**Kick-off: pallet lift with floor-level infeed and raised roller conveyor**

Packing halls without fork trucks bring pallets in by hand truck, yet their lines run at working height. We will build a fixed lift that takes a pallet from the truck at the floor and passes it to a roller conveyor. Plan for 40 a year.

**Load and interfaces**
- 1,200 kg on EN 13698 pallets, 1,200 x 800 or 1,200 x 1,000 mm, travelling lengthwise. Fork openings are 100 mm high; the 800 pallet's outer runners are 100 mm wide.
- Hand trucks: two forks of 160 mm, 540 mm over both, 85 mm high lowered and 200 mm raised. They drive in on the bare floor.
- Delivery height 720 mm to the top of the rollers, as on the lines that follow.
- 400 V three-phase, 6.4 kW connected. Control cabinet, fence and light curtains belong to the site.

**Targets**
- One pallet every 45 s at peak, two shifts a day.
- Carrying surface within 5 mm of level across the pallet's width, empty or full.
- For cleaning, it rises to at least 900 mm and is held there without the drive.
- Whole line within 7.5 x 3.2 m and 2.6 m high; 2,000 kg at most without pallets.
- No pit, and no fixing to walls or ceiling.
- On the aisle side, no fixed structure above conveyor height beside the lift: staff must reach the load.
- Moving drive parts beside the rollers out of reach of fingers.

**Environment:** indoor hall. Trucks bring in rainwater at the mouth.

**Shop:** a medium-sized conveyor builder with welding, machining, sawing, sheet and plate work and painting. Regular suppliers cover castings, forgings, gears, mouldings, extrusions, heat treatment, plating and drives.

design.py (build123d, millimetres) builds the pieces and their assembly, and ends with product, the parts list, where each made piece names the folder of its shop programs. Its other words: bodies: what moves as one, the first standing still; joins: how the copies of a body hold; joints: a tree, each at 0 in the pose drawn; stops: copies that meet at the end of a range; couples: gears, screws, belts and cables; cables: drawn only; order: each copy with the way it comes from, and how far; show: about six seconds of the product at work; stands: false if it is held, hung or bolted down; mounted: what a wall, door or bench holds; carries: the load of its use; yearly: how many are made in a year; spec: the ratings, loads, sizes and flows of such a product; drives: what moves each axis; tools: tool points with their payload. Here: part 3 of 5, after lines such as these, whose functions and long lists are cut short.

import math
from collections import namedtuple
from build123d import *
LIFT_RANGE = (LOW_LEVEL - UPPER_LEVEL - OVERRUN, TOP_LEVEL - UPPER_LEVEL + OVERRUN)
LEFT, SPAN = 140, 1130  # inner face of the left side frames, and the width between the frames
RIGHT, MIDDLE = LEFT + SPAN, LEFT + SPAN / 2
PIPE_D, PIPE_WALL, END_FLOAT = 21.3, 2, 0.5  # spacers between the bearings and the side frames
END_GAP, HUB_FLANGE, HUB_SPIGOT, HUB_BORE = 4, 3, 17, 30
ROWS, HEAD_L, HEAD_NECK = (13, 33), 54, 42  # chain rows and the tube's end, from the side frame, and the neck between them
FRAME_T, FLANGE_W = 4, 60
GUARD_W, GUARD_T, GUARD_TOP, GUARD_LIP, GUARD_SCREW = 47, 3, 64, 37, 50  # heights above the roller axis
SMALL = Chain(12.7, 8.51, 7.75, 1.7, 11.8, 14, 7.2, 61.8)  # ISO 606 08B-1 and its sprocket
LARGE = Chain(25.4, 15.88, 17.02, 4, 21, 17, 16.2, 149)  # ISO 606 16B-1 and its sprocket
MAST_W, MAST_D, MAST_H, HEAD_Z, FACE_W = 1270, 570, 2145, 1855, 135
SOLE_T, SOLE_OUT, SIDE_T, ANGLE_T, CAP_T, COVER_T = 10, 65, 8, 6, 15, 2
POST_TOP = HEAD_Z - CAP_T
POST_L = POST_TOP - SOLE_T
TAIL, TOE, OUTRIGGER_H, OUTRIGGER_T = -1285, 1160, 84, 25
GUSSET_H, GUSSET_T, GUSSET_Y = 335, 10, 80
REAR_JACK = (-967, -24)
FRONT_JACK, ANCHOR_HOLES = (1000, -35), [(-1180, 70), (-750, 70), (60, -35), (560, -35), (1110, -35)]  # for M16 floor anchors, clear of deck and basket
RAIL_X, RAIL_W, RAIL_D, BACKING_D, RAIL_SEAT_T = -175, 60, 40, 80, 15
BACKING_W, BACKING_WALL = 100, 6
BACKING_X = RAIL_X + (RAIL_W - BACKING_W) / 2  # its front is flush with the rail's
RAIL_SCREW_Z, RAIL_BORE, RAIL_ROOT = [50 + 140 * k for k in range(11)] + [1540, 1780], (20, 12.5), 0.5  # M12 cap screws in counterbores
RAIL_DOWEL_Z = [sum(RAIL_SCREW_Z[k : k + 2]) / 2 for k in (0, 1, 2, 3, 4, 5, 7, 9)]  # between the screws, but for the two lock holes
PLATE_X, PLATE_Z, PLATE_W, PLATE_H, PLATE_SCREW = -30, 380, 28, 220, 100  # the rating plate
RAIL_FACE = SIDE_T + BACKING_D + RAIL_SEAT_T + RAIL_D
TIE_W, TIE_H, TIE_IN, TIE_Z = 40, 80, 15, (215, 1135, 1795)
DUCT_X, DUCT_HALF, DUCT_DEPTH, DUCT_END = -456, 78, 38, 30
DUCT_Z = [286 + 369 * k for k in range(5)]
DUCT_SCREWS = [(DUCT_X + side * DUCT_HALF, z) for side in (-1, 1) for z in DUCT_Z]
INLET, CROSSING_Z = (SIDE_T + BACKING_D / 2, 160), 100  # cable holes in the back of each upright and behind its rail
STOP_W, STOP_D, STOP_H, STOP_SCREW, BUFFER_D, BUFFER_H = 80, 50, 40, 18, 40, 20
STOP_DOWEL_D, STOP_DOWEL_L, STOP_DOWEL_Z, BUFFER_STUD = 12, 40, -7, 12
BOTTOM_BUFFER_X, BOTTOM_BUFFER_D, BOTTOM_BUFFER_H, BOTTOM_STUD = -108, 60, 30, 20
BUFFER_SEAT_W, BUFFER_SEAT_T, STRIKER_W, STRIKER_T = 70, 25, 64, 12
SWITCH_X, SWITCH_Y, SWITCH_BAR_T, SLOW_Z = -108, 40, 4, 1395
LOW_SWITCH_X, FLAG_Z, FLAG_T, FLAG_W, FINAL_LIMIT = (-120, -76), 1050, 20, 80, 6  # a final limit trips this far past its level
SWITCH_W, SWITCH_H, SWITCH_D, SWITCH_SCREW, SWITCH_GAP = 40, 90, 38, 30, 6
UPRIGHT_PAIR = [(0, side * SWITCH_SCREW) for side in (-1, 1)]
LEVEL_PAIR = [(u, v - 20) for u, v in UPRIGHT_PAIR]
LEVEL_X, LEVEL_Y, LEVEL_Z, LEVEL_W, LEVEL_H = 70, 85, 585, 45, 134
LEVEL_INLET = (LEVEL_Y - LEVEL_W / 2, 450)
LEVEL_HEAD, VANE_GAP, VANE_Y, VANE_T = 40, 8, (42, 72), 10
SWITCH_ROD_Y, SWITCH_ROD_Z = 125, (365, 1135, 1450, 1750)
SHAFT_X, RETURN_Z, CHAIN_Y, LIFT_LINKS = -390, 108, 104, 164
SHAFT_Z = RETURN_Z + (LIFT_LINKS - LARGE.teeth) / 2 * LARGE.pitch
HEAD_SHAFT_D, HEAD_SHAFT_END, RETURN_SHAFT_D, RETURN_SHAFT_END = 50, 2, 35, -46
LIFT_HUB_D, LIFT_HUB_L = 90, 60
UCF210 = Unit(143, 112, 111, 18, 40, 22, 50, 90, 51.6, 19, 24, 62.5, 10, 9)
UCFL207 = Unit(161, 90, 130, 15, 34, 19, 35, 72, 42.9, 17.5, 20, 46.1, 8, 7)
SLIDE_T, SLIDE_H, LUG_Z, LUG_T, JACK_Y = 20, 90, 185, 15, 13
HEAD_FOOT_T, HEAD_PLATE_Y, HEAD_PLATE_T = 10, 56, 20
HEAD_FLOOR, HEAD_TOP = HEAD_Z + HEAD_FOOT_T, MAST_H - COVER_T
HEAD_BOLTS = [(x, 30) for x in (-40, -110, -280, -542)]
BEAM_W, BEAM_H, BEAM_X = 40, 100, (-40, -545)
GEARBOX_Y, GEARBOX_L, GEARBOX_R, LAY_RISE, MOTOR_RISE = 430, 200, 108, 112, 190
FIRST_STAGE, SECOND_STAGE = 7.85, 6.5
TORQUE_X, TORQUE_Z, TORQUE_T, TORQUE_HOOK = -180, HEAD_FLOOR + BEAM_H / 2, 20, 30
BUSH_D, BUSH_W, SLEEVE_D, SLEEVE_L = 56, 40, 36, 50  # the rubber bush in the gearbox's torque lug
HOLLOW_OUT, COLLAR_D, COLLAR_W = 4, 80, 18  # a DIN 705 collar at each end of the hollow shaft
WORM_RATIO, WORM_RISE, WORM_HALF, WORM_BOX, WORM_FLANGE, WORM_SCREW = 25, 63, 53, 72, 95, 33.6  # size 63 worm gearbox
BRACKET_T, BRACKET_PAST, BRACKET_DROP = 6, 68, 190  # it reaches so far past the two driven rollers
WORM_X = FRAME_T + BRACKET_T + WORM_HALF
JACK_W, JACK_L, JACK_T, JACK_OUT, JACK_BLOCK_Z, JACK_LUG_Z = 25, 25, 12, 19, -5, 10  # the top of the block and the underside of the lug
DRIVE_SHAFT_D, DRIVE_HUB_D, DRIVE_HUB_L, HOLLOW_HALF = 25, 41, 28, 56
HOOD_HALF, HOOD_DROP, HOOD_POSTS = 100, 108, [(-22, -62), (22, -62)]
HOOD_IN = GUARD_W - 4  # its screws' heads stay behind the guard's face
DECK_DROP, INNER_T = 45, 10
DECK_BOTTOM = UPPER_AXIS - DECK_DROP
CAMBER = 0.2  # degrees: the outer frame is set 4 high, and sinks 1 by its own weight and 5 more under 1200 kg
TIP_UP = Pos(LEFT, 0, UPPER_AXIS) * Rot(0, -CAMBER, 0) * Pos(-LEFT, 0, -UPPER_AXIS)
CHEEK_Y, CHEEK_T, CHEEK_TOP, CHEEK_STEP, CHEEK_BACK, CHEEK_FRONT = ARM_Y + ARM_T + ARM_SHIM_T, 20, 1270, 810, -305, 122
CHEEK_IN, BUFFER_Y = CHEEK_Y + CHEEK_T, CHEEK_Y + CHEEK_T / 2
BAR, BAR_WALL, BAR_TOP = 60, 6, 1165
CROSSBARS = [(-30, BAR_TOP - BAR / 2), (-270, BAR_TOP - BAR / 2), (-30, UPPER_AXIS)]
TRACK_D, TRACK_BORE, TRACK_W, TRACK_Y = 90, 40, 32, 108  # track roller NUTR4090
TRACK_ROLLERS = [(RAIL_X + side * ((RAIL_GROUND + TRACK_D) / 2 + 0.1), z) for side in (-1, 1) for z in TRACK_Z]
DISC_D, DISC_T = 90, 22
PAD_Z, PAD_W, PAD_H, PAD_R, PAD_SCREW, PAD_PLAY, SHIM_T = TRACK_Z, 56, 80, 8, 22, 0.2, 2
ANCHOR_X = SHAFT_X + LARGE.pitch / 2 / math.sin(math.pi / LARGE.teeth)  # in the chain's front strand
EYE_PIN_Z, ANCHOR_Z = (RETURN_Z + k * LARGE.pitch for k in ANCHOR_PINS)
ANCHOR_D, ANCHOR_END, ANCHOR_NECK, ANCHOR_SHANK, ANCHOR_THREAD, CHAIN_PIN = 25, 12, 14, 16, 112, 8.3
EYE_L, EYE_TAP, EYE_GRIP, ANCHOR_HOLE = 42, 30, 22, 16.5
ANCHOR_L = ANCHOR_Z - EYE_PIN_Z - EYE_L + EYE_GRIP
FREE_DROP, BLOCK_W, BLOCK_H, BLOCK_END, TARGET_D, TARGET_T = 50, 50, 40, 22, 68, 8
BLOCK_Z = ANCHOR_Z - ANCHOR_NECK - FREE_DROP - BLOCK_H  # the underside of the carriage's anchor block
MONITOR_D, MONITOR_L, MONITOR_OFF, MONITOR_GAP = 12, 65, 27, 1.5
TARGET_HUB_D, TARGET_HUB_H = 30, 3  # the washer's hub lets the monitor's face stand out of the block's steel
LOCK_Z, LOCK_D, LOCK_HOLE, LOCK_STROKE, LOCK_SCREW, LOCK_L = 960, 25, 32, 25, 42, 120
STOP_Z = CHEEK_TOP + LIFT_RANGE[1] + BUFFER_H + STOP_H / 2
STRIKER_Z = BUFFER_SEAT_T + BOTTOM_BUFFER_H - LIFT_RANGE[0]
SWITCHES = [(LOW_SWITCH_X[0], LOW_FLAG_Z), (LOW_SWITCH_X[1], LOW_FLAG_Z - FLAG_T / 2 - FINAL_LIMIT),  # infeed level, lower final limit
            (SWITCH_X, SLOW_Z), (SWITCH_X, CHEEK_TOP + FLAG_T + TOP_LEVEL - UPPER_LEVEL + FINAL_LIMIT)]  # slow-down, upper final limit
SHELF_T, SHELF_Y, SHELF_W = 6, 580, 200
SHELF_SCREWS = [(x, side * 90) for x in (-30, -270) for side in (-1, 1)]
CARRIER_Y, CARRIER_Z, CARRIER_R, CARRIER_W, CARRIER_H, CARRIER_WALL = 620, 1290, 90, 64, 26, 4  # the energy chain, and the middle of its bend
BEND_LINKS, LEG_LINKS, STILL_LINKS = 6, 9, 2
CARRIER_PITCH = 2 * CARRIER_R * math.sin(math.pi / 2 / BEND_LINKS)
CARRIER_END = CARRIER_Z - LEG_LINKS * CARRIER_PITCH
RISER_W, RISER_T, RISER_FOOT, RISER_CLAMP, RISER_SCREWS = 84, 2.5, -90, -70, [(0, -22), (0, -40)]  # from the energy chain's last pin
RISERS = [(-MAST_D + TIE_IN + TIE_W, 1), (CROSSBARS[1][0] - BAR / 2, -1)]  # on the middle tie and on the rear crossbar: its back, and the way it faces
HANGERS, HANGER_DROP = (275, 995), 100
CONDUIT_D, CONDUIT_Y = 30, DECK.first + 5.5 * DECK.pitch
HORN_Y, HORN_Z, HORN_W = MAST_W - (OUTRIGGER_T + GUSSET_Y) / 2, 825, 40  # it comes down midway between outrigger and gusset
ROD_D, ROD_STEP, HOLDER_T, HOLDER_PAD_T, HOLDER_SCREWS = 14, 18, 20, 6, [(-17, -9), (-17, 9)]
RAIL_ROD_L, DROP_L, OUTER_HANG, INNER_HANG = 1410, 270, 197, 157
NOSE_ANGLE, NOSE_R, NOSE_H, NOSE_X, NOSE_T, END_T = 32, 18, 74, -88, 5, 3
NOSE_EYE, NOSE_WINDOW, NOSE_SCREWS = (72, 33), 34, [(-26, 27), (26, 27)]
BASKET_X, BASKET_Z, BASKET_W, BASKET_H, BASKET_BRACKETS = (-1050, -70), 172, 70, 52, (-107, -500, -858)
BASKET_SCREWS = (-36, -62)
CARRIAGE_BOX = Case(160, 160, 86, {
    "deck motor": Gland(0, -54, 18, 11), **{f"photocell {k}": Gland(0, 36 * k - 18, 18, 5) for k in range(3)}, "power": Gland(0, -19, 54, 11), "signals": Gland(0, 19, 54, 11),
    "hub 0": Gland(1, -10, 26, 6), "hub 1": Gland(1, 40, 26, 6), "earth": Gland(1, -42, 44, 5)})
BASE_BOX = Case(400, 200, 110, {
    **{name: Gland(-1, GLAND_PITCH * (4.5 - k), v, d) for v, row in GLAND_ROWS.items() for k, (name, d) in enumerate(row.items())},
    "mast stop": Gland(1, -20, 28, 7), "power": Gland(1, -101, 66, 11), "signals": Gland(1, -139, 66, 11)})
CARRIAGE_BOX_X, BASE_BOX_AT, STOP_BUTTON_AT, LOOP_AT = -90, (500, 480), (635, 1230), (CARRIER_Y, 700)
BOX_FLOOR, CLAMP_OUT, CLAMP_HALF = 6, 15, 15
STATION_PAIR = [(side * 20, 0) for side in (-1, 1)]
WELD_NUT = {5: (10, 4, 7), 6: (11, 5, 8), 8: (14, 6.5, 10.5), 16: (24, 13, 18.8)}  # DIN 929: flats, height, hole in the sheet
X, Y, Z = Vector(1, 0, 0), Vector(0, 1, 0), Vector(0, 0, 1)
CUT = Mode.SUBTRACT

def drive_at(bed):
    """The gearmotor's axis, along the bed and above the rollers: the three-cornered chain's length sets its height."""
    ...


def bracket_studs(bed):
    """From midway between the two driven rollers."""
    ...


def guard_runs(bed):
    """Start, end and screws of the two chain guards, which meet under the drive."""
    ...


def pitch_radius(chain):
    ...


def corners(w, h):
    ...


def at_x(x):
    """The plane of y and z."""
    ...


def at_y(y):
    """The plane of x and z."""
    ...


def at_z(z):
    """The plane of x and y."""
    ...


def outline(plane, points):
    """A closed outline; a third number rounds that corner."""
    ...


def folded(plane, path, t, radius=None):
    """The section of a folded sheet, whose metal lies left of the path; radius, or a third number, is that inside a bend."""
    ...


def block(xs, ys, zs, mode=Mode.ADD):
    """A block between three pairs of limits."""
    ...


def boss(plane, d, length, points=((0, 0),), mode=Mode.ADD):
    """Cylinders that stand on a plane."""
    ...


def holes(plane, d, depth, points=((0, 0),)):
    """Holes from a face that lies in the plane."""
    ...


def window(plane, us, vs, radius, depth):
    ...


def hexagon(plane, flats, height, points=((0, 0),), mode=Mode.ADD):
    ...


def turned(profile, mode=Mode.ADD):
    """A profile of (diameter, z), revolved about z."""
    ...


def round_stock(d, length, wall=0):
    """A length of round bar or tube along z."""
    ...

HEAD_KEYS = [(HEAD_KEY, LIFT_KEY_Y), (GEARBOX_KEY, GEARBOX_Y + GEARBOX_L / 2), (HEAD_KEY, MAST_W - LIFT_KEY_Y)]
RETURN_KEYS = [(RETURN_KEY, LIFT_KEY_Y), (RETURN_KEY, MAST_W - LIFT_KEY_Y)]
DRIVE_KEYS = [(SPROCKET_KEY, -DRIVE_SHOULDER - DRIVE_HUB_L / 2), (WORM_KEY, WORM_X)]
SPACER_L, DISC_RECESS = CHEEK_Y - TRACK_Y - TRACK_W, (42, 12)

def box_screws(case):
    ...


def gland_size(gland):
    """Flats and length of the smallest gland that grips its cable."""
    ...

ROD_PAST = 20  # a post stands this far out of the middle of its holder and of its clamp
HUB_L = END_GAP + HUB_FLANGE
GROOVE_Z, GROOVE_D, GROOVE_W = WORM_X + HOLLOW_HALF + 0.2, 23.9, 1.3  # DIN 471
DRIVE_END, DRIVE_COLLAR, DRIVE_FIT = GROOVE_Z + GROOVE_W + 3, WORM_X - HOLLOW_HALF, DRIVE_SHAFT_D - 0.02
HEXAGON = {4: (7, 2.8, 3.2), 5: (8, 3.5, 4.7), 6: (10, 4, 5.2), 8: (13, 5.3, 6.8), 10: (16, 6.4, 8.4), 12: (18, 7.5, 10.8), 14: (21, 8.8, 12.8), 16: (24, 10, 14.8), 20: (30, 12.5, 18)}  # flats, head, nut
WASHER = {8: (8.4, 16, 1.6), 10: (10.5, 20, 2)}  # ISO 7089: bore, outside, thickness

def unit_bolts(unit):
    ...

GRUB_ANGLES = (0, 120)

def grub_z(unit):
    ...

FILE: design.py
# ================================================================ bought: feet, buffers and electrics
def make_levelling_foot():
    with BuildPart() as foot:
        turned([(0, 0), (80, 0), (80, 5), (30, 15), (16, 26), (16, 135), (0, 135)])
        hexagon(at_z(26), 24, 9)
        holes(at_z(0), 9, 15, [(-29, 0)])  # for an M8 floor anchor
    return foot.part


def buffer(d, height, thread_d, stud_l):
    with BuildPart() as pad:
        turned([(0, -stud_l), (thread_d, -stud_l), (thread_d, 0), (d, 0), (d, height, 3), (0, height)])
    return pad.part


def grommet(hole, wall):
    with BuildPart() as ring:
        turned([(hole - 5, -2), (hole + 4, -2), (hole + 4, 0), (hole, 0), (hole, wall), (hole + 1.6, wall), (hole - 1, wall + 3), (hole - 5, wall + 3)])
    return ring.part


def make_conduit_bush():
    with BuildPart() as bush:
        turned([(CONDUIT_D - 7, -12), (CONDUIT_D - 5, -12), (CONDUIT_D - 3.4, -7), (CONDUIT_D - 4.4, -7), (CONDUIT_D - 3.4, -2), (CONDUIT_D - 4.4, -2), (CONDUIT_D - 4.4, 0),
                (CONDUIT_D, 0), (CONDUIT_D, 3, 1.5), (CONDUIT_D - 7, 3, 1.5)])
    return bush.part


def make_wire_basket():
    """Wire-mesh cable tray, its tail bent down; the underside of its long wires is z = 0."""
    wire, length, tail, dip = 4, BASKET_X[1] - BASKET_X[0], 210, 38
    half, bent = BASKET_W / 2, Rot(0, -dip, 0)
    long_wires = [(side * u, v) for side in (-1, 1) for u, v in ((7, 2), (24, 2), (half + 1, 27), (half + 1, BASKET_H - 2))]
    with BuildPart() as basket:
        hoop = folded(at_x(0), [(-half, BASKET_H), (-half, 3), (half, 3), (half, BASKET_H)], 3.5, 5)
        extrude([Pos(length - wire - 50 * k, 0, 0) * hoop.face() for k in range(20)], wire, dir=X)
        extrude([bent * Pos(-50 * k - 5, 0, 0) * hoop.face() for k in range(1, 5)], wire, dir=X.rotate(Axis.Y, -dip))
        for y, z in long_wires:
            low = z - wire / 2
            end = (bent * Pos(-tail, 0, low)).position
            extrude(folded(at_y(y - wire / 2), [(end.X, end.Z), (-low * math.tan(math.radians(dip / 2)), low), (length, low)], wire, 20), wire, dir=Y)
    return basket.part


def make_basket_washer():
    return round_stock(17, 3, 5.3)


def sensor_block(w, h, depth, screws, seat):
    """A potted sensor on z = 0, with two screw holes and an M12 plug toward -y."""
    with BuildPart() as sensor:
        with BuildSketch():
            RectangleRounded(w, h, 4)
        extrude(amount=depth)
        chamfer(sensor.edges().group_by(Axis.Z)[-1], 1.5)
        boss(at_y(-h / 2), 14, 22, [(0, depth / 2)])
        holes(at_z(0), 5.5, depth, screws)
        holes(at_z(depth), 10, depth - seat, screws)
    return sensor.part


HORN_PAIR = [(0, side * 45) for side in (-1, 1)]
HUB_PAIR, EYE_PAIR = [(side * SWITCH_SCREW, 0) for side in (-1, 1)], [(side * 24, 0) for side in (-1, 1)]
SEAT = 7  # under the heads of the sensors' screws


def make_limit_sensor():
    return sensor_block(SWITCH_W, SWITCH_H, SWITCH_D, UPRIGHT_PAIR, SEAT)


def make_chain_monitor():
    with BuildPart() as barrel:  # M12 x 1; it looks down from z = 0
        turned([(0, 0), (MONITOR_D, 0), (MONITOR_D, MONITOR_L - 12), (10, MONITOR_L - 12), (10, MONITOR_L), (0, MONITOR_L)])
    return barrel.part


def make_monitor_nut():
    with BuildPart() as part:
        hexagon(at_z(0), 17, 4)
        holes(at_z(0), MONITOR_D, 4)
    return part.part


def make_truck_sensor():
    with BuildPart() as eye:  # its face lies on z = 0, behind the nose, and its lens stands in the window
        extrude(outline(at_z(0), [(-34, -20, 4), (34, -20, 4), (34, 36, 4), (-34, 36, 4)]), 20, dir=-Z)
        boss(at_z(0), NOSE_WINDOW - 2, NOSE_T - 1)
        boss(at_z(-36), 14, 16)
        holes(at_z(0), 6, 10, NOSE_SCREWS)
    return eye.part


def make_level_sensor():
    return sensor_block(LEVEL_W, LEVEL_H, LEVEL_W, LEVEL_PAIR, SEAT)


def make_level_sensor_head():
    with BuildPart() as head:  # turned to look along +x
        with Locations((0, (LEVEL_H + LEVEL_HEAD) / 2, LEVEL_W / 2)):
            Box(LEVEL_HEAD, LEVEL_HEAD, LEVEL_HEAD)
        fillet(head.edges().filter_by(Axis.Y), 3)
    return head.part


def make_warning_horn():
    return sensor_block(HORN_W, 125, 72, HORN_PAIR, SEAT)


def make_sensor_hub():
    with BuildPart() as hub:
        add(sensor_block(90, 50, 28, HUB_PAIR, SEAT))
        boss(at_z(28), 14, 8, corners(24, 24))
    return hub.part


def make_beam_sensor():
    with BuildPart() as eye:
        add(sensor_block(66, 40, 16, EYE_PAIR, SEAT))
        holes(at_z(16), 24, 2)
    return eye.part


def make_beam_lens():
    with BuildPart() as lens:
        turned([(0, 14), (24, 14), (24, 18, 2), (0, 18)])
    return lens.part


BEAM_Z = 28  # above the end of the rod


def make_photocell():
    with BuildPart() as cell:  # its clip grips a 14 rod along z; it looks toward -x
        block((-18, 12), (-12, 12), (0, 56))
        fillet(cell.edges().filter_by(Axis.Z), 3)
        boss(at_x(-20), 16, 2, [(0, BEAM_Z + side * 11) for side in (-1, 1)])
        holes(at_z(0), ROD_D, 56)
    return cell.part


def make_reflector():
    with BuildPart() as reflector:  # on the same clip, facing +x
        block((-10, 8.5), (-10, 10), (10, 50))
        extrude(outline(at_x(8.5), [(-18, 0, 6), (18, 0, 6), (18, 60, 6), (-18, 60, 6)]), 2.5, dir=X)
        holes(at_z(0), ROD_D, 60)
    return reflector.part


def make_lock_solenoid():
    with BuildPart() as solenoid:  # its flange seats on z = 0, the bolt shoots to -z
        with BuildSketch():
            RectangleRounded(2 * LOCK_SCREW + 22, 64, 8)
        extrude(amount=8)
        turned([(0, 8), (60, 8), (60, LOCK_L, 4), (0, LOCK_L)])
        holes(at_z(0), LOCK_D + 0.5, 50)
        holes(at_z(0), 9, 8, [(side * LOCK_SCREW, 0) for side in (-1, 1)])
        boss(at_z(60 - LOCK_STROKE), 36, 40 + LOCK_STROKE, mode=CUT)
    return solenoid.part


def make_lock_bolt():
    with BuildPart() as bolt:
        tip = RAIL_FACE + 6 - CHEEK_IN
        turned([(0, tip), (LOCK_D - 5, tip), (LOCK_D - 0.1, tip + 4), (LOCK_D - 0.1, 60), (35, 60), (35, 100), (0, 100)])
    return bolt.part


def terminal_box(case):
    """An enclosure on z = 0, with its cable glands."""
    with BuildPart() as box:
        with BuildSketch():
            RectangleRounded(case.w, case.h, 14)
        extrude(amount=case.depth - 4)
        window(at_z(case.depth), (3 - case.w / 2, case.w / 2 - 3), (3 - case.h / 2, case.h / 2 - 3), 11, case.depth - BOX_FLOOR)
        for gland in case.glands.values():
            flats, length = gland_size(gland)
            wall = Plane((gland.u, gland.wall * case.h / 2, gland.v), X, gland.wall * Y) if gland.wall else Plane((gland.u, gland.v, 0), X, -Z)
            hexagon(wall, flats, 4)
            boss(wall, flats - 3, length)
            hexagon(wall.offset(length - 11), flats, 8)
            holes(wall.offset(length), gland.d, length + BOX_FLOOR)
        holes(at_z(0), 6.6, 7, box_screws(case))
    return box.part


def box_lid(case):
    with BuildPart() as lid:
        with BuildSketch(at_z(case.depth - 4)):
            RectangleRounded(case.w, case.h, 14)
        extrude(amount=4)
        chamfer(lid.edges().group_by(Axis.Z)[-1], 2)
        boss(at_z(case.depth), 9, 2, corners(case.w - 26, case.h - 26))
    return lid.part


def terminal_rail(case):
    with BuildPart() as rail:  # multi-deck spring terminals on a 35 rail (EN 60715)
        count, height = int((case.w - 44) // 8), case.depth - 50
        block((-4 * count - 4, 4 * count + 4), (-42, -7), (BOX_FLOOR, 14))
        with Locations((0, -24, 14 + height / 2)):
            with GridLocations(8, 0, count, 1):
                Box(7.2, 44, height)
    return rail.part


def make_cabinet_socket():
    with BuildPart() as socket:  # a cable from the cabinet plugs in here
        with BuildSketch(at_x(-BASE_BOX.w / 2)):
            with Locations((0, 55)):
                RectangleRounded(140, 44, 6)
        extrude(amount=-30)
        window(at_x(-BASE_BOX.w / 2 - 30), (-62, 62), (39, 71), 4, 16)
        boss(at_x(-BASE_BOX.w / 2 - 24), 3, 10, [(10 * k - 55, z) for k in range(12) for z in (44.5, 51.5, 58.5, 65.5) if k or z in (44.5, 65.5)])
    return socket.part


def make_cable_clamp():
    with BuildPart() as clamp:  # its two halves are drawn shut as one
        block((-30, 30), (-15, 15), (0, CLAMP_OUT + 12))
        holes(at_y(0), 11, 15, [(side * CLAMP_HALF, CLAMP_OUT) for side in (-1, 1)])
        holes(at_z(0), 6.6, BOX_FLOOR)
        boss(at_z(BOX_FLOOR), 12, 2 * CLAMP_OUT, mode=CUT)
    return clamp.part


def carrier_link(length, plate_y):
    """Two side plates along x, whose outer faces lie at plate_y."""
    for side in (-1, 1):
        with BuildSketch(at_y(side * plate_y), mode=Mode.PRIVATE) as plate:
            with Locations((length / 2, 0)):
                SlotCenterToCenter(length, CARRIER_H)
        extrude(plate.sketch, CARRIER_WALL, dir=-side * Y)


def carrier_pins():
    """About the middle of the energy chain's bend: the leg on the mast, the bend, and the start of the leg on the carriage."""
    pins = [Vector(-CARRIER_R, 0, -CARRIER_PITCH * k) for k in range(LEG_LINKS, 0, -1)]
    pins += [Vector(-CARRIER_R, 0, 0).rotate(Axis.Y, 180 * k / BEND_LINKS) for k in range(BEND_LINKS)]
    return pins + [Vector(CARRIER_R, 0, -CARRIER_PITCH * k) for k in range(STILL_LINKS + 1)]


def make_energy_chain():
    pins, links = carrier_pins(), []
    for half in (CARRIER_W / 2, CARRIER_W / 2 - CARRIER_WALL + 1):
        with BuildPart() as link:
            carrier_link(CARRIER_PITCH, half)
            for side in (-1, 1):
                block((CARRIER_H / 2 + 2, CARRIER_PITCH - CARRIER_H / 2 - 2), (-half, half), (side * (CARRIER_H / 2 - 3), side * CARRIER_H / 2))
        links.append(link.part)
    with BuildPart() as chain:
        add([Plane(p, q - p, (q - p).cross(Y)).location * links[k % 2] for k, (p, q) in enumerate(zip(pins, pins[1:]))])
    return chain.part


def make_energy_chain_end():
    with BuildPart() as end:  # its foot lies on z = 0, its pin on x = 0, and the chain leaves toward -x
        half, length = CARRIER_W / 2 - CARRIER_WALL, -RISER_SCREWS[1][1] + 8
        for side in (-1, 1):
            extrude(outline(at_y(side * half), [(-12, 0, 10), (length, 0), (length, 10), (12, CLAMP_OUT + 12), (-12, CLAMP_OUT + 12, 10)]), CARRIER_WALL, dir=-side * Y)
        block((CARRIER_H / 2 + 1, length), (-half, half), (0, CARRIER_WALL))
        holes(at_z(0), 6.6, CARRIER_WALL, [(-w, v) for v, w in RISER_SCREWS])
    return end.part


LUG_END = (19, 0, 2.8)


def make_earth_lug():
    with BuildPart() as lug:
        boss(at_z(0), 15, 1)
        block((0, 14), (-2.4, 2.4), (0, 1))
        boss(at_x(13), 5.4, 6, [LUG_END[1:]])
        holes(at_z(0), 8.4, 1)
    return lug.part


def make_stop_station_base():
    with BuildPart() as base:
        with BuildSketch():
            RectangleRounded(68, 68, 6)
        extrude(amount=27)
        window(at_z(27), (-31, 31), (-31, 31), 3, 24)
        boss(at_y(-34), 20, 18, [(0, 14)])
        holes(at_y(-34), 9, 18, [(0, 14)])
        holes(at_z(0), 4.5, 3, STATION_PAIR)
    return base.part


def make_stop_station_lid():
    with BuildPart() as lid:
        with BuildSketch(at_z(27)):
            RectangleRounded(68, 68, 6)
        extrude(amount=26)
        block((-12, 12), (-20, 20), (8, 27))  # two break contacts
    return lid.part


def make_stop_button():
    with BuildPart() as button:
        turned([(0, 53), (28, 53), (28, 73), (40, 76), (40, 92, 8), (0, 92)])
    return button.part


# ================================================================ where each copy goes, what holds it, and in which order
PLACES, BODIES, EYES, BUTTONS = {}, {"frame": []}, {}, {}
JOINS, JOINTS, COUPLES, DRIVES, STOPS, MOUNTED, EARTHS = [], [], [], [], [], [], []
SIDES = (1, -1)  # the near and the far upright; the sign points into the mast along y
ANCHORS = {1: "near chain anchor", -1: "far chain anchor"}
ROLLER_RPM, LIFT_RPM = 1400 / WORM_RATIO, 1440 / FIRST_STAGE / SECOND_STAGE


def put(piece, places, body="frame"):
    """Places copies of a piece on a body, and gives their names."""
    there, places = PLACES.setdefault(piece, []), [places] if isinstance(places, Location) else list(places)
    names = [f"{piece}-{len(there) + k + 1}" for k in range(len(places))]
    there += places
    BODIES.setdefault(body, []).extend(names)
    return names


def join(kind, first, second):
    """Joins copies pair by pair, or each to the only one on the other side."""
    count = max(len(first), len(second))
    JOINS.extend([first[k * len(first) // count], second[k * len(second) // count], kind] for k in range(count))


def aim(at, way, x=None):
    """The place whose z points that way."""
    return Plane(at, x or (Y if abs(way.X) > 0.5 else X), way).location


def across(y, side):
    return y if side > 0 else MAST_W - y


def on_upright(side, x, y, z):
    """A place on the near or the far upright, whose y points into the mast."""
    return Pos(x, across(y, side), z) * Rot(0, 0, 90 - 90 * side)


def hinge(body, on, at, axis):
    JOINTS.append({"name": body, "type": "hinge", "on": on, "moves": body, "at": list(at), "axis": list(axis)})


class Bench:
    """What is built aside, step by step, and then brought to the machine as one."""

    def __init__(self, name, body="frame"):
        self.name, self.body, self.steps = name, body, []

    def step(self, names, way=None, travel=0, via=()):
        """The copies come from that way; via lists further moves, from their place outward."""
        moves = {"path": [list(move) for move in (way * travel, *via)]} if via else {"from": list(way), "travel": travel} if way else {}
        self.steps.append({"put": names, **moves})
        return names

    def fit(self, piece, places, way=None, travel=0, body=None, via=()):
        return self.step(put(piece, places, body or self.body), way, travel, via)

    def weld(self, piece, places, way, travel, *to):
        names = self.fit(piece, places, way, travel)
        for others in to:
            join("weld", names, others)
        return names

    def screw(self, piece, seats, way, travel=80, body=None, via=()):
        """Screws or nuts that bear on those points and come from that way."""
        return self.fit(piece, [aim(seat, way) for seat in seats], way, travel, body, via)

    def tack(self, piece, seats, way, to):
        """Weld nuts or weld studs."""
        join("weld", to, self.screw(piece, seats, way, 10))

    def earth(self, to, at, way, lead):
        """A stud of its own for an earth lead, which leaves toward lead."""
        self.tack("Weld stud", [at], way, to)
        EARTHS.append((aim(Vector(at) + way, way, lead), self.body))

    def wind(self, names):
        self.steps.append({"put": names, "in_place": "wound"})

    def bring(self, bench, way=None, travel=0, via=()):
        self.steps.append({"group": bench.name, "steps": bench.steps})
        self.step(["@" + bench.name], way, travel, via)


def spots(place, points, z=0):
    """Points of a piece's plane z, as they lie in the machine."""
    return [(place * Pos(u, v, z)).position for u, v in points]


def sensor(bench, parts, place, screws, nut_plate=None):
    """A sensor and its two screws; nut_plate is the move that takes its nut plate from behind a slotted bar."""
    out = Plane(place).z_dir
    if nut_plate:
        bench.fit("Nut plate", place * Pos(0, screws[0][1] + SWITCH_SCREW, -SWITCH_BAR_T), nut_plate.normalized(), nut_plate.length, via=[out * 150])
    bench.step([copy for part in parts for copy in put(part, place, bench.body)], out, 120)
    bench.screw("Sensor screw", spots(place, screws, SEAT), out, 120)


def beam_sensor(bench, name, place):
    EYES[name] = place
    bench.step(put("Beam sensor", place, bench.body) + put("Beam lens", place, bench.body), Z, 100)
    bench.screw("Sensor screw", spots(place, EYE_PAIR, SEAT), Plane(place).z_dir, 30)


def stop_station(bench, name, place, screw="Short station screw"):
    out, BUTTONS[name] = Plane(place).z_dir, place
    bench.fit("Stop station base", place, out, 20)
    bench.screw(screw, spots(place, STATION_PAIR, 3), out, 40)
    bench.step(put("Stop station lid", place) + put("Stop button", place), out, 30)


def rod_holders(bench, rod, places):
    """Holders on a frame, and the upright rods that their set screws grip."""
    out, side = Plane(places[0]).x_dir, Plane(places[0]).y_dir
    bench.fit("Rod holder", places, out, 30)
    bench.screw("Holder screw", [(place * Pos(HOLDER_T / 2, v, w)).position for place in places for v, w in HOLDER_SCREWS], out, 30)
    bench.fit(rod, [Pos(place.position - Z * ROD_PAST) for place in places if place.position.Z == places[0].position.Z], Z, 60 + places[-1].position.Z - places[0].position.Z)
    bench.screw("Set screw", [place.position + side * (ROD_D / 2 + 10) for place in places], side, 12)

def build_upright(side):
    bench, inward, near = Bench("near upright" if side > 0 else "far upright"), side * Y, side > 0
    flat = lambda z, t: Pos(0, 0, z) if near else Pos(0, MAST_W, z + t) * Rot(180, 0, 0)
    standing = lambda y, t: Pos(0, y if near else MAST_W - y - t, 0)
    sole = bench.fit("Sole plate", flat(0, SOLE_T))
    plate = bench.weld("Side plate", standing(0, SIDE_T), Z, 20, sole)
    backing = bench.weld("Rail backing", on_upright(side, BACKING_X, SIDE_T + BACKING_D / 2, SOLE_T), inward, 150, plate, sole)
    if not near:
        bench.weld("Switch bar", standing(SWITCH_Y, SWITCH_BAR_T), inward, 150, backing)
    bench.weld("Rail seat", on_upright(side, RAIL_X, SIDE_T + BACKING_D, SOLE_T), inward, 80, backing)
    bench.weld("Buffer seat", on_upright(side, BOTTOM_BUFFER_X, BUFFER_Y, 0), inward, 20, sole)
    bench.weld("Tensioner lug", on_upright(side, SHAFT_X, SIDE_T, LUG_Z), inward, 150, plate)
    front = bench.weld("Near front angle" if near else "Far front angle", flat(SOLE_T, POST_L), inward, 150, plate, sole)
    rear = bench.weld("Near rear angle" if near else "Far rear angle", Pos(-MAST_D, across(0, side), SOLE_T), inward, 150, plate, sole)
    bench.weld("Upright cap", flat(POST_TOP, CAP_T), Z, 20, plate, front, rear)
    bench.weld("Outrigger", standing(0, OUTRIGGER_T), Z, POST_L + 30, plate, sole)
    bench.weld("Foot gusset", standing(GUSSET_Y, GUSSET_T), inward, 80, front, sole)
    if near:
        bench.weld("Level sensor tab", Pos(0, LEVEL_Y, LEVEL_Z), X, 30, front)
    bench.tack("Weld nut M16", [(x, across(y, side), SOLE_T) for x, y in (REAR_JACK, FRONT_JACK)], Z, sole)
    for z in (260,) if near else (260, 320):
        bench.earth(rear, (-MAST_D, across(INLET[0] - 8, side), z), -X, inward)
    MOUNTED.extend(sole)
    return bench, rear


def build_mast(site):
    mast, (near, near_rear), (far, far_rear) = Bench("mast"), build_upright(1), build_upright(-1)
    mast.bring(near)
    ties = mast.weld("Rear tie", [aim((-MAST_D + TIE_IN + TIE_W / 2, FACE_W, z), Y) for z in TIE_Z], Y, 20, near_rear, far_rear)
    mast.weld("Cover pad", [aim((-MAST_D, MAST_W / 2, z), X) for z in TIE_Z], -X, 20, ties)
    mast.weld("Cable riser", riser_place(*RISERS[0]), X, 20, ties[1:2])
    mast.bring(far, Y, 20)
    site.bring(mast)
    dress_riser(site, *RISERS[0])
    for piece, length, (x, y) in (("Rear levelling stud", 140, REAR_JACK), ("Front levelling stud", 50, FRONT_JACK)):
        feet = [Vector(x, across(y, side), 0) for side in SIDES]
        site.screw(piece, [p + Z * length for p in feet], Z, 30)
        site.screw("Nut M16", [p + Z * (SOLE_T + WELD_NUT[16][1]) for p in feet], Z, length)


def dress_mast(site):
    for side in SIDES:
        aside = Bench("near duct" if side > 0 else "far duct")
        duct = aside.fit("Cable duct", on_upright(side, DUCT_X, SIDE_T, DUCT_Z[0]))
        aside.tack("Weld nut M8", [(x, across(SIDE_T + FRAME_T, side), z) for x, z in DUCT_SCREWS], side * Y, duct)
        site.bring(aside, side * Y, 40, [X * 100, side * Y * 120])
        site.screw("Duct screw", [(x, across(0, side), z) for x, z in DUCT_SCREWS], -side * Y, 20)
        for out in (X, -X):
            site.fit("Lead grommet", aim((BACKING_X + out.X * BACKING_W / 2, across(INLET[0], side), CROSSING_Z), -out), out, 15, via=[side * Y * 150])
        site.fit("Guide rail", on_upright(side, RAIL_X, RAIL_FACE - RAIL_D / 2, SOLE_T), side * Y, 80)
        site.screw("Rail screw", [(RAIL_X, across(RAIL_FACE - RAIL_BORE[1], side), z) for z in RAIL_SCREW_Z], side * Y)
        dowels = site.screw("Rail dowel", [(RAIL_X, across(SIDE_T + BACKING_D, side), z) for z in RAIL_DOWEL_Z], side * Y)
        join("press", dowels, [f"Rail seat-{1 + (side < 0)}"])
    site.fit("Inlet grommet", [aim((-MAST_D, across(INLET[0], side), INLET[1]), X) for side in SIDES], -X, 15)
    site.fit("Lead grommet", aim((0, *LEVEL_INLET), -X), X, 15)
    for x, z in SWITCHES:
        sensor(site, ["Limit sensor"], aim((x, MAST_W - SWITCH_Y - SWITCH_BAR_T, z), -Y), UPRIGHT_PAIR, X * 42 if x == SWITCH_X else -Z * 130)
    sensor(site, ["Level sensor", "Level sensor head"], aim((LEVEL_X, LEVEL_Y, LEVEL_Z), -Y), LEVEL_PAIR, X * 42)
    rod_holders(site, "Switch rod", [Pos(HOLDER_T / 2, SWITCH_ROD_Y, z) for z in SWITCH_ROD_Z])
    plate = aim((PLATE_X, MAST_W - FACE_W, PLATE_Z), -Y)
    site.fit("Rating plate", plate, -Y, 20)
    site.screw("Sheet screw", spots(plate, [(0, side * PLATE_SCREW) for side in SIDES], COVER_T), -Y, 20)
    buffers = site.fit("Bottom buffer", [on_upright(side, BOTTOM_BUFFER_X, BUFFER_Y, BUFFER_SEAT_T) for side in SIDES], Z, 25)
    STOPS.append({"joint": "lift", "at": LIFT_RANGE[0], "between": ["Buffer striker-1", buffers[0]]})


def top_stops(site):
    """A dowelled block with a buffer on each rail."""
    for side, rail in zip(SIDES, ("Guide rail-1", "Guide rail-2")):
        place = on_upright(side, RAIL_X, RAIL_FACE, STOP_Z) * Rot(0, 180, 0)
        join("press", site.screw("Stop dowel", [(place * Pos(0, -STOP_DOWEL_L / 2, STOP_DOWEL_Z)).position], side * Y), [rail])
        site.fit("Stop block", place, side * Y, 30)
        site.screw("Stop screw", [(place * Pos(u, STOP_D, 0)).position for u in (-STOP_SCREW, STOP_SCREW)], side * Y)
        pad = site.screw("End buffer", spots(place, [(0, BUFFER_Y - RAIL_FACE)], STOP_H / 2), -Z, 25)
    STOPS.append({"joint": "lift", "at": LIFT_RANGE[1], "between": ["Carriage cheek-2", pad[0]]})


def keyed(bench, piece, shaft, d, key, z):
    return bench.fit(piece, shaft * Pos(d / 2 - key.sunk, 0, z), Plane(shaft).x_dir, 15)


def lift_sprocket(bench, piece, side, z, keyway_to, bore, body, way, travel):
    place = aim((SHAFT_X, across(CHAIN_Y, side), z), side * Y, keyway_to)
    names = bench.fit(piece, place, way, travel, body)
    return names, (place * Pos(-bore / 2 - 10, 0, LIFT_HUB_L / 2)).position


def flange_unit(site, name, unit, y, z, side, body):
    place, out = aim((SHAFT_X, across(y, side), z), -side * Y, side * X), -side * Y
    site.step(put(name + " housing", place) + put(name + " ring", place, body), out, 70)
    site.screw("Bearing bolt", spots(place, unit_bolts(unit), unit.flange), out, 40)
    for turned_to in (place * Rot(0, 0, turn) for turn in GRUB_ANGLES):
        site.screw(name + " grub screw", spots(turned_to, [(unit.bore / 2 + unit.grub, 0)], grub_z(unit)), Plane(turned_to).x_dir, 7, body, [out * 20])


def build_return_shaft(site):
    body, shaft = "return shaft", aim((SHAFT_X, 0, RETURN_Z), Y)
    bench = Bench(body, body)
    bench.fit("Return shaft", shaft)
    for key, z in RETURN_KEYS:
        keyed(bench, "Return key", shaft, RETURN_SHAFT_D, key, z)
    hinge(body, "frame", shaft.position, Y)
    for side in SIDES:
        site.fit("Tensioner slide", aim((SHAFT_X, across(SIDE_T, side), RETURN_Z), side * Y), side * Y, 60, via=[X * 10, side * Y * 100])
    grubs = [lift_sprocket(site, "Return sprocket", side, RETURN_Z, X, RETURN_SHAFT_D, body, side * Y, 80)[1] for side in SIDES]
    site.bring(bench, -Y, MAST_W + 130)
    site.screw("Set screw", grubs, -X, 35, body)
    for side in SIDES:
        flange_unit(site, "Return bearing", UCFL207, 0, RETURN_Z, side, body)
        for piece, z in (("Nut M12", LUG_Z + LUG_T), ("Jack screw", RETURN_Z + SLIDE_H / 2 + 70)):
            site.screw(piece, [(SHAFT_X, across(SIDE_T + JACK_Y, side), z)], Z, 65, via=[side * Y * 200])
    site.fit("Basket bracket", [Pos(x, 0, BASKET_Z) for x in BASKET_BRACKETS], -Y, 80)
    site.screw("Sheet screw", [(x, -BRACKET_T, BASKET_Z + w) for x in BASKET_BRACKETS for w in BASKET_SCREWS], -Y)
    site.fit("Wire basket", Pos(BASKET_X[0], -BASKET_W / 2 - 8, BASKET_Z), Z, 30)
    site.screw("Basket washer", [(x, -BASKET_W / 2 - 8, BASKET_Z + 4) for x in BASKET_BRACKETS], Z)
    site.screw("Box screw", [(x, -BASKET_W / 2 - 8, BASKET_Z + 7) for x in BASKET_BRACKETS], Z)


def riser_place(x, facing):
    return Pos(x, CARRIER_Y, CARRIER_END) * Rot(0, 0, 90 - 90 * facing)


def dress_riser(bench, x, facing):
    """An end of the energy chain, and the clamp that takes the pull of its cables."""
    out, floor = facing * X, Vector(x + facing * RISER_T, CARRIER_Y, CARRIER_END)
    ends, clamp = [floor + Z * w for _, w in RISER_SCREWS], floor + Z * RISER_CLAMP
    bench.fit("Energy chain end", aim(floor, out, -Z), out, 40)
    bench.fit("Cable clamp", aim(clamp, out), out, 40)
    bench.screw("Box screw", [p + out * CARRIER_WALL for p in ends] + [clamp + out * BOX_FLOOR], out, 50)
    bench.screw("Lock nut M6", [p - out * RISER_T for p in (*ends, clamp)], -out, 30)


def build_carriage(site):
    bench = Bench("carriage", "carriage")
    JOINTS.append({"name": "lift", "type": "slide", "on": "frame", "moves": "carriage", "at": [RAIL_X, MAST_W / 2, LOCK_Z], "axis": [0, 0, 1], "range": list(LIFT_RANGE)})
    cheeks = put("Carriage cheek", [Pos(0, CHEEK_Y, 0), Pos(0, MAST_W - CHEEK_IN, 0)], "carriage")
    bars = [aim((x, CHEEK_IN, z), Y) for x, z in CROSSBARS]
    bench.step(cheeks[:1])
    tops = bench.weld("Top crossbar", bars[:2], Y, 20, cheeks[:1], cheeks[1:])
    bench.weld("Crossbar", bars[2], Y, 20, cheeks[:1], cheeks[1:])
    bench.step(cheeks[1:], Y, 20)
    for side, cheek in zip(SIDES, cheeks):
        bench.weld("Anchor block", on_upright(side, ANCHOR_X, CHAIN_Y, BLOCK_Z), -side * Y, 60, [cheek])
        bench.weld("Buffer striker", on_upright(side, BOTTOM_BUFFER_X, BUFFER_Y, STRIKER_Z), -Z, 20, [cheek])
    bench.weld("Switch flag", Pos(SWITCH_X, MAST_W, CHEEK_TOP) * Rot(0, 0, 180), Z, 20, cheeks[1:])
    bench.weld("Bottom flag", on_upright(-1, sum(LOW_SWITCH_X) / 2, 0, FLAG_Z), Y, 20, cheeks[1:])
    bench.weld("Cable riser", riser_place(*RISERS[1]), -X, 20, tops[1:])
    bench.earth(tops[1:], (CROSSBARS[1][0], SHELF_Y - SHELF_W, BAR_TOP), Z, Y)
    for side, name in zip(SIDES, ("near", "far")):
        inward = side * Y
        at = lambda y, points=TRACK_ROLLERS: [Vector(x, across(y, side), z) for x, z in points]
        bench.fit("Pin disc", [aim(seat, inward, Z) for seat in at(CHEEK_IN)], inward, 80)
        bench.fit("Pin spacer", [aim(seat, -inward) for seat in at(CHEEK_Y)], -inward, 80)
        for k, seat in enumerate(at(TRACK_Y)):
            wheel = f"{name} guide roller {k + 1}"
            bench.step(put("Track roller inner ring", aim(seat, inward), "carriage") + put("Track roller tyre", aim(seat, inward), wheel), -inward, 20)
            hinge(wheel, "carriage", seat, Y)
            # The deck's overhang presses the upper rear and the lower front roller onto the rail; the other two only stop it kicking back
            COUPLES.append({"follows": wheel, "drive": "lift", "between": BODIES[wheel] + [f"Guide rail-{1 + (side < 0)}"], "friction": True})
        bench.fit("Roller pin", [aim(seat, inward) for seat in at(TRACK_Y)], -inward, 80)
        bench.screw("Pin screw", at(CHEEK_IN + DISC_T - DISC_RECESS[1]), inward)
        for piece, y in (("Pad shim", CHEEK_Y), ("Thrust pad", CHEEK_Y - SHIM_T)):
            bench.screw(piece, at(y, [(RAIL_X, z) for z in PAD_Z]), -inward)
        bench.screw("Pad screw", at(CHEEK_IN, [(RAIL_X, z + s * PAD_SCREW) for z in PAD_Z for s in SIDES]), inward)
        lock, place = f"{name} level lock", aim(at(CHEEK_IN, [(RAIL_X, LOCK_Z)])[0], inward)
        parts = bench.step(put("Lock solenoid", place, "carriage") + put("Lock bolt", place, lock), inward, 40)
        bench.screw("Gearbox screw", spots(place, [(s * LOCK_SCREW, 0) for s in SIDES], 8), inward, 30)
        JOINTS.append({"name": lock, "type": "slide", "on": "carriage", "moves": lock, "at": list(place.position), "axis": list(-inward), "range": [0, LOCK_STROKE]})
        DRIVES.append({"joint": lock, "by": parts, "rated": 40, "peak": 90, "speed": 100})
        STOPS.extend({"joint": lock, "at": end, "between": parts[::-1]} for end in (0, LOCK_STROKE))
        monitor = Vector(ANCHOR_X, across(CHAIN_Y + MONITOR_OFF, side), BLOCK_Z)
        bench.screw("Chain monitor", [monitor + Z * (MONITOR_GAP - TARGET_HUB_H)], Z, 45)
        bench.screw("Monitor nut", [monitor + Z * BLOCK_H], Z, 35)
    shelf, box = Pos(0, SHELF_Y, BAR_TOP), Pos(CARRIAGE_BOX_X, SHELF_Y, BAR_TOP + SHELF_T) * Rot(0, 0, 90)
    dress_riser(bench, *RISERS[1])
    bench.fit("Box shelf", shelf, Z, 120)
    bench.screw("Sheet screw", spots(shelf, SHELF_SCREWS, SHELF_T), Z)
    bench.step(put("Carriage box", box, "carriage") + put("Carriage terminals", box, "carriage"), Z, 120)
    bench.screw("Sheet screw", spots(box, box_screws(CARRIAGE_BOX), BOX_FLOOR), Z, 100)
    bench.fit("Carriage box lid", box, Z, 20)
    for y in HANGERS:
        aside, hanger = Bench(f"hanger at {y}", "carriage"), Pos(CROSSBARS[0][0], y, BAR_TOP - BAR)
        hub = aim((hanger * Pos(FRAME_T - 24, 0, 28 - HANGER_DROP)).position, X)
        aside.tack("Weld nut M5", spots(hub, HUB_PAIR, -FRAME_T), -X, aside.fit("Hub hanger", hanger))
        bench.bring(aside, X, 80)
        bench.screw("Sheet screw", spots(hanger, [(0, s * 30) for s in SIDES], -FRAME_T), -Z, 20)
        sensor(bench, ["Sensor hub"], hub, HUB_PAIR)
    site.bring(bench, Z, HEAD_Z - DECK_BOTTOM + 10)


def motor_parts(name, place, body, rotor):
    """A brake motor: housing, stator, brake and cowl stand still, rotor and brake disc turn."""
    hinge(rotor, body, place.position, Y)
    return [copy for part, on in (("housing", body), ("rotor", rotor), ("stator", body), ("brake", body), ("brake disc", rotor), ("cowl", body)) for copy in put(f"{name} {part}", place, on)]


def fit_anchor(site, side):
    """The carriage rests on the washer, and the two nuts under it level the carriage and share its weight between the chains.

    If the chain breaks, or the deck lands on something, the anchor falls through the block and takes the washer from the monitor.
    """
    at, body, lug = lambda z: on_upright(side, ANCHOR_X, CHAIN_Y, z), ANCHORS[side], f"Anchor block-{1 + (side < 0)}"
    behind_cheek = [-X * 30, side * Y * 200]
    bolt = site.fit("Chain anchor", at(ANCHOR_Z), Z, ANCHOR_L, body, behind_cheek)
    target = site.fit("Anchor washer", at(BLOCK_Z - TARGET_T), -Z, ANCHOR_THREAD, body, behind_cheek)
    for z in (BLOCK_Z - TARGET_T, BLOCK_Z - TARGET_T - HEXAGON[16][2], EYE_PIN_Z + EYE_L + HEXAGON[16][2]):
        site.screw("Nut M16", [at(z).position], -Z, ANCHOR_THREAD, body, behind_cheek)
    site.fit("Anchor eye", at(EYE_PIN_Z), -Z, EYE_TAP, body, behind_cheek)
    JOINTS.append({"name": body, "type": "slide", "on": "carriage", "moves": body, "at": list(at(BLOCK_Z).position), "axis": [0, 0, 1], "range": [-FREE_DROP, 0], "holds_by": "load"})
    STOPS.extend([{"joint": body, "at": 0, "between": [target[0], lug]}, {"joint": body, "at": -FREE_DROP, "between": [bolt[0], lug]}])


def build_head(site):
    frame = Bench("head frame")
    beams = [aim((x, HEAD_PLATE_Y + HEAD_PLATE_T, TORQUE_Z), Y) for x in BEAM_X]
    plates = put("Head plate", [Pos(0, y, HEAD_FLOOR) for y in (HEAD_PLATE_Y, MAST_W - HEAD_PLATE_Y - HEAD_PLATE_T)])
    frame.step(plates[:1])
    beams = frame.weld("Head beam", beams, Y, 20, plates[:1], plates[1:])
    frame.step(plates[1:], Y, 20)
    frame.weld("Head foot", [Pos(0, 0, HEAD_Z), Pos(0, MAST_W, HEAD_FLOOR) * Rot(180, 0, 0)], -Z, 20, plates)
    lug = GEARBOX_Y + GEARBOX_L / 2
    frame.weld("Torque bracket", Pos(TORQUE_X, lug + SLEEVE_L / 2, TORQUE_Z), Z, 120, beams[:1])
    frame.weld("Head floor", Pos(0, MAST_W / 2, HEAD_FLOOR), -Z, 20, beams)
    site.bring(frame, Z, 20)
    site.screw("Head bolt", [(x, across(y, side), HEAD_FLOOR) for side in SIDES for x, y in HEAD_BOLTS], Z, 30)

    body, shaft = "head shaft", aim((SHAFT_X, 0, SHAFT_Z), Y, -X)
    drive, case = Bench("lift drive", body), aim((SHAFT_X, GEARBOX_Y + GEARBOX_L, SHAFT_Z), -Y)
    hinge(body, "frame", shaft.position, Y)
    hinge("lift layshaft", "frame", (case * Pos(0, LAY_RISE)).position, Y)
    drive.fit("Head shaft", shaft)
    keyed(drive, "Gearbox key", shaft, HEAD_SHAFT_D, *HEAD_KEYS[1])
    motor = motor_parts("Lift motor", case * Pos(0, MOTOR_RISE), "frame", "lift rotor")
    wheel, layshaft = put("Lift output wheel", case * Rot(0, 0, 180), body), put("Lift layshaft", case * Pos(0, LAY_RISE), "lift layshaft")
    bush = put("Torque bush", aim((TORQUE_X, lug - BUSH_W / 2, TORQUE_Z), Y)) + put("Torque sleeve", aim((TORQUE_X, lug - SLEEVE_L / 2, TORQUE_Z), Y))
    drive.step(put("Lift gearbox", case) + bush + wheel + layshaft + motor + put("Lift encoder", case * Pos(0, MOTOR_RISE)), Y, MAST_W - GEARBOX_Y + 20)
    for out in (-Y, Y):
        collar = aim(Vector(SHAFT_X, lug, SHAFT_Z) + out * (GEARBOX_L / 2 + HOLLOW_OUT), out)
        drive.fit("Shaft collar", collar, out, MAST_W - lug)
        drive.screw("Collar screw", spots(collar, [(HEAD_SHAFT_D / 2 + 16, 0)], COLLAR_W / 2), X, 20)
    sprockets = []
    for side, (key, z) in zip(SIDES, HEAD_KEYS[::2]):
        keyed(drive, "Head key", shaft, HEAD_SHAFT_D, key, z)
        names, grub = lift_sprocket(drive, "Head sprocket", side, SHAFT_Z, -X, HEAD_SHAFT_D, body, -side * Y, 170)
        drive.screw("Set screw", [grub], X, 30)
        sprockets += names
    site.bring(drive, Z, 300)
    for side in SIDES:
        flange_unit(site, "Head bearing", UCF210, HEAD_PLATE_Y, SHAFT_Z, side, body)
    site.screw("Torque bolt", [(TORQUE_X, lug - SLEEVE_L / 2, TORQUE_Z)], -Y, 110)
    site.screw("Lock nut M20", [(TORQUE_X, lug + SLEEVE_L / 2 + TORQUE_T, TORQUE_Z)], Y)
    for side in SIDES:
        fit_anchor(site, side)
    # Connecting links pin each chain to its anchor and to the eye, and it travels with the carriage; here it lies still on the frame
    chains = put("Lift chain", [aim((SHAFT_X, across(CHAIN_Y, side), RETURN_Z), -Y) for side in SIDES])
    site.wind(chains)
    per_degree = LARGE.teeth * LARGE.pitch / 360
    for k, (chain, sprocket) in enumerate(zip(chains, sprockets), 1):
        COUPLES.append({"follows": body, "drive": "lift", "ratio": -1 / per_degree, "between": [sprocket, f"Anchor block-{k}"], "belt": chain})
        COUPLES.append({"follows": "return shaft", "drive": body, "ratio": 1, "between": [f"Return sprocket-{k}", sprocket], "belt": chain})
    COUPLES.extend([{"follows": "lift layshaft", "drive": body, "ratio": -SECOND_STAGE, "between": layshaft + wheel, "unit": True},
                    {"follows": "lift rotor", "drive": "lift layshaft", "ratio": -FIRST_STAGE, "between": [motor[1]] + layshaft, "unit": True}])
    force = 26.5 * FIRST_STAGE * SECOND_STAGE * 0.94 / pitch_radius(LARGE) * 1000
    DRIVES.append({"joint": "lift", "by": motor[:2], "rated": round(force, -2), "peak": round(1.5 * force, -2), "speed": round(6 * LIFT_RPM * per_degree), "brake": True})


Roller = namedtuple("Roller", "body heads ends")


def build_rollers(bench, name, tube, axle, x0, span, ys, z, sprockets, way=Z, travel=110):
    """A row of rollers from x0 on; sprockets says for the left and the right end whether it has them."""
    rollers = []
    for k, y in enumerate(ys):
        body, ends = f"{name} roller {k + 1}", [aim((x0, y, z), X, Z), aim((x0 + span, y, z), -X, Z)]
        aside, heads = Bench(body, body), []
        shell = aside.fit(tube, ends[0] * Pos(0, 0, HEAD_L if sprockets[0] else HUB_L))
        for end, out, toothed in zip(ends, (-X, X), sprockets):
            heads += aside.weld("Sprocket head", end, out, 25, shell) if toothed else aside.weld("Roller hub", end * Pos(0, 0, END_GAP), out, 25, shell)
        aside.fit(axle, ends[0], X, span, bench.body)
        for end, out, head in zip(ends, (-X, X), heads):
            seat = end * Pos(0, 0, END_GAP)
            rings = aside.step(put("Bearing outer ring", seat, body) + put("Bearing inner ring", seat, bench.body), out, 20)
            join("press", rings[:1], [head])
            aside.fit("Axle spacer", end * Pos(0, 0, END_FLOAT), out, 10, bench.body)
        hinge(body, bench.body, ends[0].position, -X)
        bench.bring(aside, way, travel)
        rollers.append(Roller(body, heads, [end.position for end in ends]))
    return rollers


def axle_screws(bench, rollers, left="Flush axle screw", right="Axle screw"):
    bench.screw(left, [roller.ends[0] - X * (INNER_T if bench.body == "carriage" else FRAME_T) for roller in rollers], -X, 25)
    bench.screw(right, [roller.ends[1] + X * FRAME_T for roller in rollers], X, 25)


def link_rollers(bench, piece, bed, rollers, end=1):
    """Chain loops from roller to roller, in the two rows by turns; the drive spreads out from under the gearmotor."""
    loops = []  # each is closed by a connecting link and runs with its sprockets; here it lies still
    for k, (a, b) in enumerate(zip(rollers, rollers[1:])):
        if k != bed.drive:
            loops += put(piece, aim(a.ends[end] + X * (1 - 2 * end) * ROWS[(k - bed.drive) % 2], X), bench.body)
            follower, driver = (a, b) if k < bed.drive else (b, a)
            COUPLES.append({"follows": follower.body, "drive": driver.body, "ratio": 1, "between": [follower.heads[end], driver.heads[end]], "belt": loops[-1]})
    bench.wind(loops)


def drive_seat(bench, bed, frame):
    """The studs that carry a gearmotor's bracket, and the block that its jack screw stands on."""
    middle = Vector(RIGHT + FRAME_T, bed.start + drive_at(bed)[0], bed.axis)
    bench.weld("Jack block", Pos(middle + Z * JACK_BLOCK_Z), X, 20, frame)
    bench.tack("Bracket stud", [middle + (0, v, w) for v, w in bracket_studs(bed)], X, frame)


def build_roller_drive(bench, name, chain, bed, rollers, guards=()):
    (y, rise), body, rotor = drive_at(bed), f"{name} drive", f"{name} rotor"
    centre = Vector(RIGHT, bed.start + y, bed.axis + rise)
    up = Z.rotate(Axis.X, 180 / SMALL.teeth * ((bed.links - round(bed.pitch / SMALL.pitch)) % 2))  # a gap of the sprocket
    shaft, face, aside, keys = aim(centre, X, up), aim(centre, X), Bench(body, bench.body), Bench(f"{name} drive shaft", body)
    hinge(body, bench.body, centre, -X)
    motor = motor_parts("Roller motor", aim(centre + (WORM_X, WORM_FLANGE, WORM_RISE), -Y, -X), bench.body, rotor)
    wheel = put("Worm wheel", shaft * Pos(0, 0, WORM_X), body)
    aside.step(put("Worm gearbox", Pos(centre + X * WORM_X), bench.body) + wheel + motor)
    bracket, middle = Bench(f"{name} drive bracket", bench.body), centre + (FRAME_T, 0, -rise)
    plate = bracket.fit(f"{name.title()} drive bracket", Pos(centre + X * FRAME_T))
    bracket.weld("Jack lug", Pos(middle + Z * JACK_LUG_Z), X, 110, plate)
    bracket.screw("Nut M8", [middle + (JACK_OUT, 0, JACK_LUG_Z + JACK_T)], Z, 20)
    bracket.screw("Drive jack screw", [middle + (JACK_OUT, 0, JACK_BLOCK_Z + 50)], Z, 50)
    aside.bring(bracket, -X, 130)
    aside.screw("Gearbox screw", spots(face, corners(2 * WORM_SCREW, 2 * WORM_SCREW), FRAME_T), -X, 25)
    keys.fit("Drive shaft", shaft)
    for piece, (key, z) in zip(("Sprocket key", "Worm wheel key"), DRIVE_KEYS):
        keyed(keys, piece, shaft, DRIVE_SHAFT_D, key, z)
    aside.bring(keys, -X, 130)
    aside.screw("Circlip", [centre + X * GROOVE_Z], X, 20, body)
    sprocket = aside.fit("Drive sprocket", aim(centre - X * ROWS[0], -X, up), -X, 40, body)
    aside.screw("Set screw", [centre - X * (ROWS[0] + DRIVE_HUB_L / 2) - up * (DRIVE_FIT / 2 + 10)], -up, 12, body)
    bench.bring(aside, X, 80)
    seats = [middle + (BRACKET_T, v, w) for v, w in bracket_studs(bed)]
    bench.screw("Washer M10", seats, X, 25)
    bench.screw("Lock nut M10", [seat + X * WASHER[10][2] for seat in seats], X, 25)
    loop = put(chain, aim(rollers[bed.drive].ends[1] - X * ROWS[0], X), bench.body)
    bench.wind(loop)
    bench.screw("Hood standoff", spots(face, HOOD_POSTS, FRAME_T), -X, 70)
    bench.fit("Chain hood", face * Pos(0, 0, -HOOD_IN), Z, 20, via=[-X * 65, Z * 150])
    for k, piece in enumerate(guards):
        fit_guard(bench, piece, bed, guard_runs(bed)[k])
    bench.screw("Sheet screw", spots(face, HOOD_POSTS, -HOOD_IN), -X, 15)
    COUPLES.append({"follows": rotor, "drive": body, "ratio": WORM_RATIO, "between": [motor[1]] + wheel, "unit": True})
    COUPLES.extend({"follows": roller.body, "drive": body, "ratio": 1, "between": [roller.heads[1]] + sprocket, "belt": loop[0]} for roller in rollers[bed.drive : bed.drive + 2])
    DRIVES.append({"joint": body, "by": motor[:2], "rated": round(5.12 * WORM_RATIO * 0.75), "peak": 135, "speed": 6 * ROLLER_RPM, "brake": True})


def fit_guard(bench, piece, bed, run, x=RIGHT, out=X):
    aside, (start, _, screws) = Bench(piece.lower(), bench.body), run
    seats = [Vector(x, bed.start + y, bed.axis + GUARD_SCREW) for y in screws]
    aside.tack("Weld nut M6", [seat - out * GUARD_T for seat in seats], -out, aside.fit(piece, Pos(x, bed.start + start, bed.axis)))
    bench.bring(aside, Z, 58, [-out * 100])
    bench.screw("Sheet screw", [seat + out * FRAME_T for seat in seats], out, 15)


OUTER_POST_X, INNER_POST_X = RIGHT + FRAME_T + HOLDER_PAD_T + HOLDER_T / 2, LEFT - INNER_T - HOLDER_T / 2


def swivel_places(on_rail, slant, side, hang, target=None):
    """The holder on the rail, the pivot, the holder on the rod and the rod's end, turned so that what it carries looks at the target."""
    (v, w), dip, yaw = HOLDER_SCREWS[0], 0, 0
    for _ in range(6):
        pivot = Pos(on_rail) * Rot(0, dip, 0) * Pos(0, v, v)
        swivel = pivot * Rot(slant, 0, 0) * Pos(side * HOLDER_T, -v, -w)
        end = swivel * Pos(0, 0, -hang) * Rot(0, 0, yaw)
        if target is None:
            break
        miss = (end.inverse() * target * Pos(10, 0, BEAM_Z)).position - Z * BEAM_Z
        dip, yaw = dip + math.degrees(math.atan2(miss.Z, -miss.X)), yaw - math.degrees(math.atan2(miss.Y, -miss.X))
    return pivot * Rot(90, 0, 0) * Pos(0, -v, w), pivot, swivel, end


def sensor_rail(bench, x, y, z, posts, drops, side, hang, piece, targets=(None,) * 3, spares=()):
    aside, x, reach = Bench(piece.lower() + " rail", "carriage"), x + ROD_STEP, ROD_D / 2 + 10
    aside.fit("Sensor rail", aim((x, y, z), Y))
    mounts = {at: swivel_places((x, at, z), slant, side, hang, target) for (at, slant), target in zip(drops, targets)}
    for at in sorted([*mounts, *posts, *spares]):
        if at not in mounts:
            aside.fit("Cross clamp", Pos(x, at, z) * Rot(0, 0, 180), Y, RAIL_ROD_L)
            continue
        fixed, pivot, swivel, end = mounts[at]
        up, out, rod = Plane(pivot).z_dir, side * Plane(pivot).x_dir, Plane(swivel)
        aside.fit("Rod holder", fixed, Y, RAIL_ROD_L)
        aside.fit("Set screw", fixed * Rot(-90, 0, 0) * Pos(0, 0, reach), up, 12)
        aside.fit("Rod holder", swivel, out, 30)
        aside.screw("Swivel screw", [pivot.position + out * 1.5 * HOLDER_T], out, 55)
        aside.screw("Lock nut M5", [pivot.position - out * HOLDER_T / 2], -out, 15)
        join("clamp", aside.fit("Drop rod", end, rod.z_dir, hang + 30), aside.fit(piece, end, -rod.z_dir, 65))
        aside.fit("Set screw", swivel * Rot(-90, 0, 0) * Pos(0, 0, reach), rod.y_dir, 12)
    aside.screw("Set screw", [(x + reach, at, z) for at in (*posts, *spares)], X, 12)
    bench.bring(aside, Z, 260)
    bench.screw("Set screw", [(x - ROD_STEP - reach, post, z) for post in posts], -X, 12)


def tipped(way):
    return list(Vector(way).rotate(Axis.Y, -CAMBER))


def tip_up(steps):
    """Sets what these steps have built level at the deck's camber."""
    for step in steps:
        tip_up(step.get("steps", ()))
        for piece, number in (name.rsplit("-", 1) for name in step.get("put", ()) if not name.startswith("@")):
            PLACES[piece][int(number) - 1] = TIP_UP * PLACES[piece][int(number) - 1]
        if "from" in step:
            step["from"] = tipped(step["from"])
        if "path" in step:
            step["path"] = [tipped(move) for move in step["path"]]
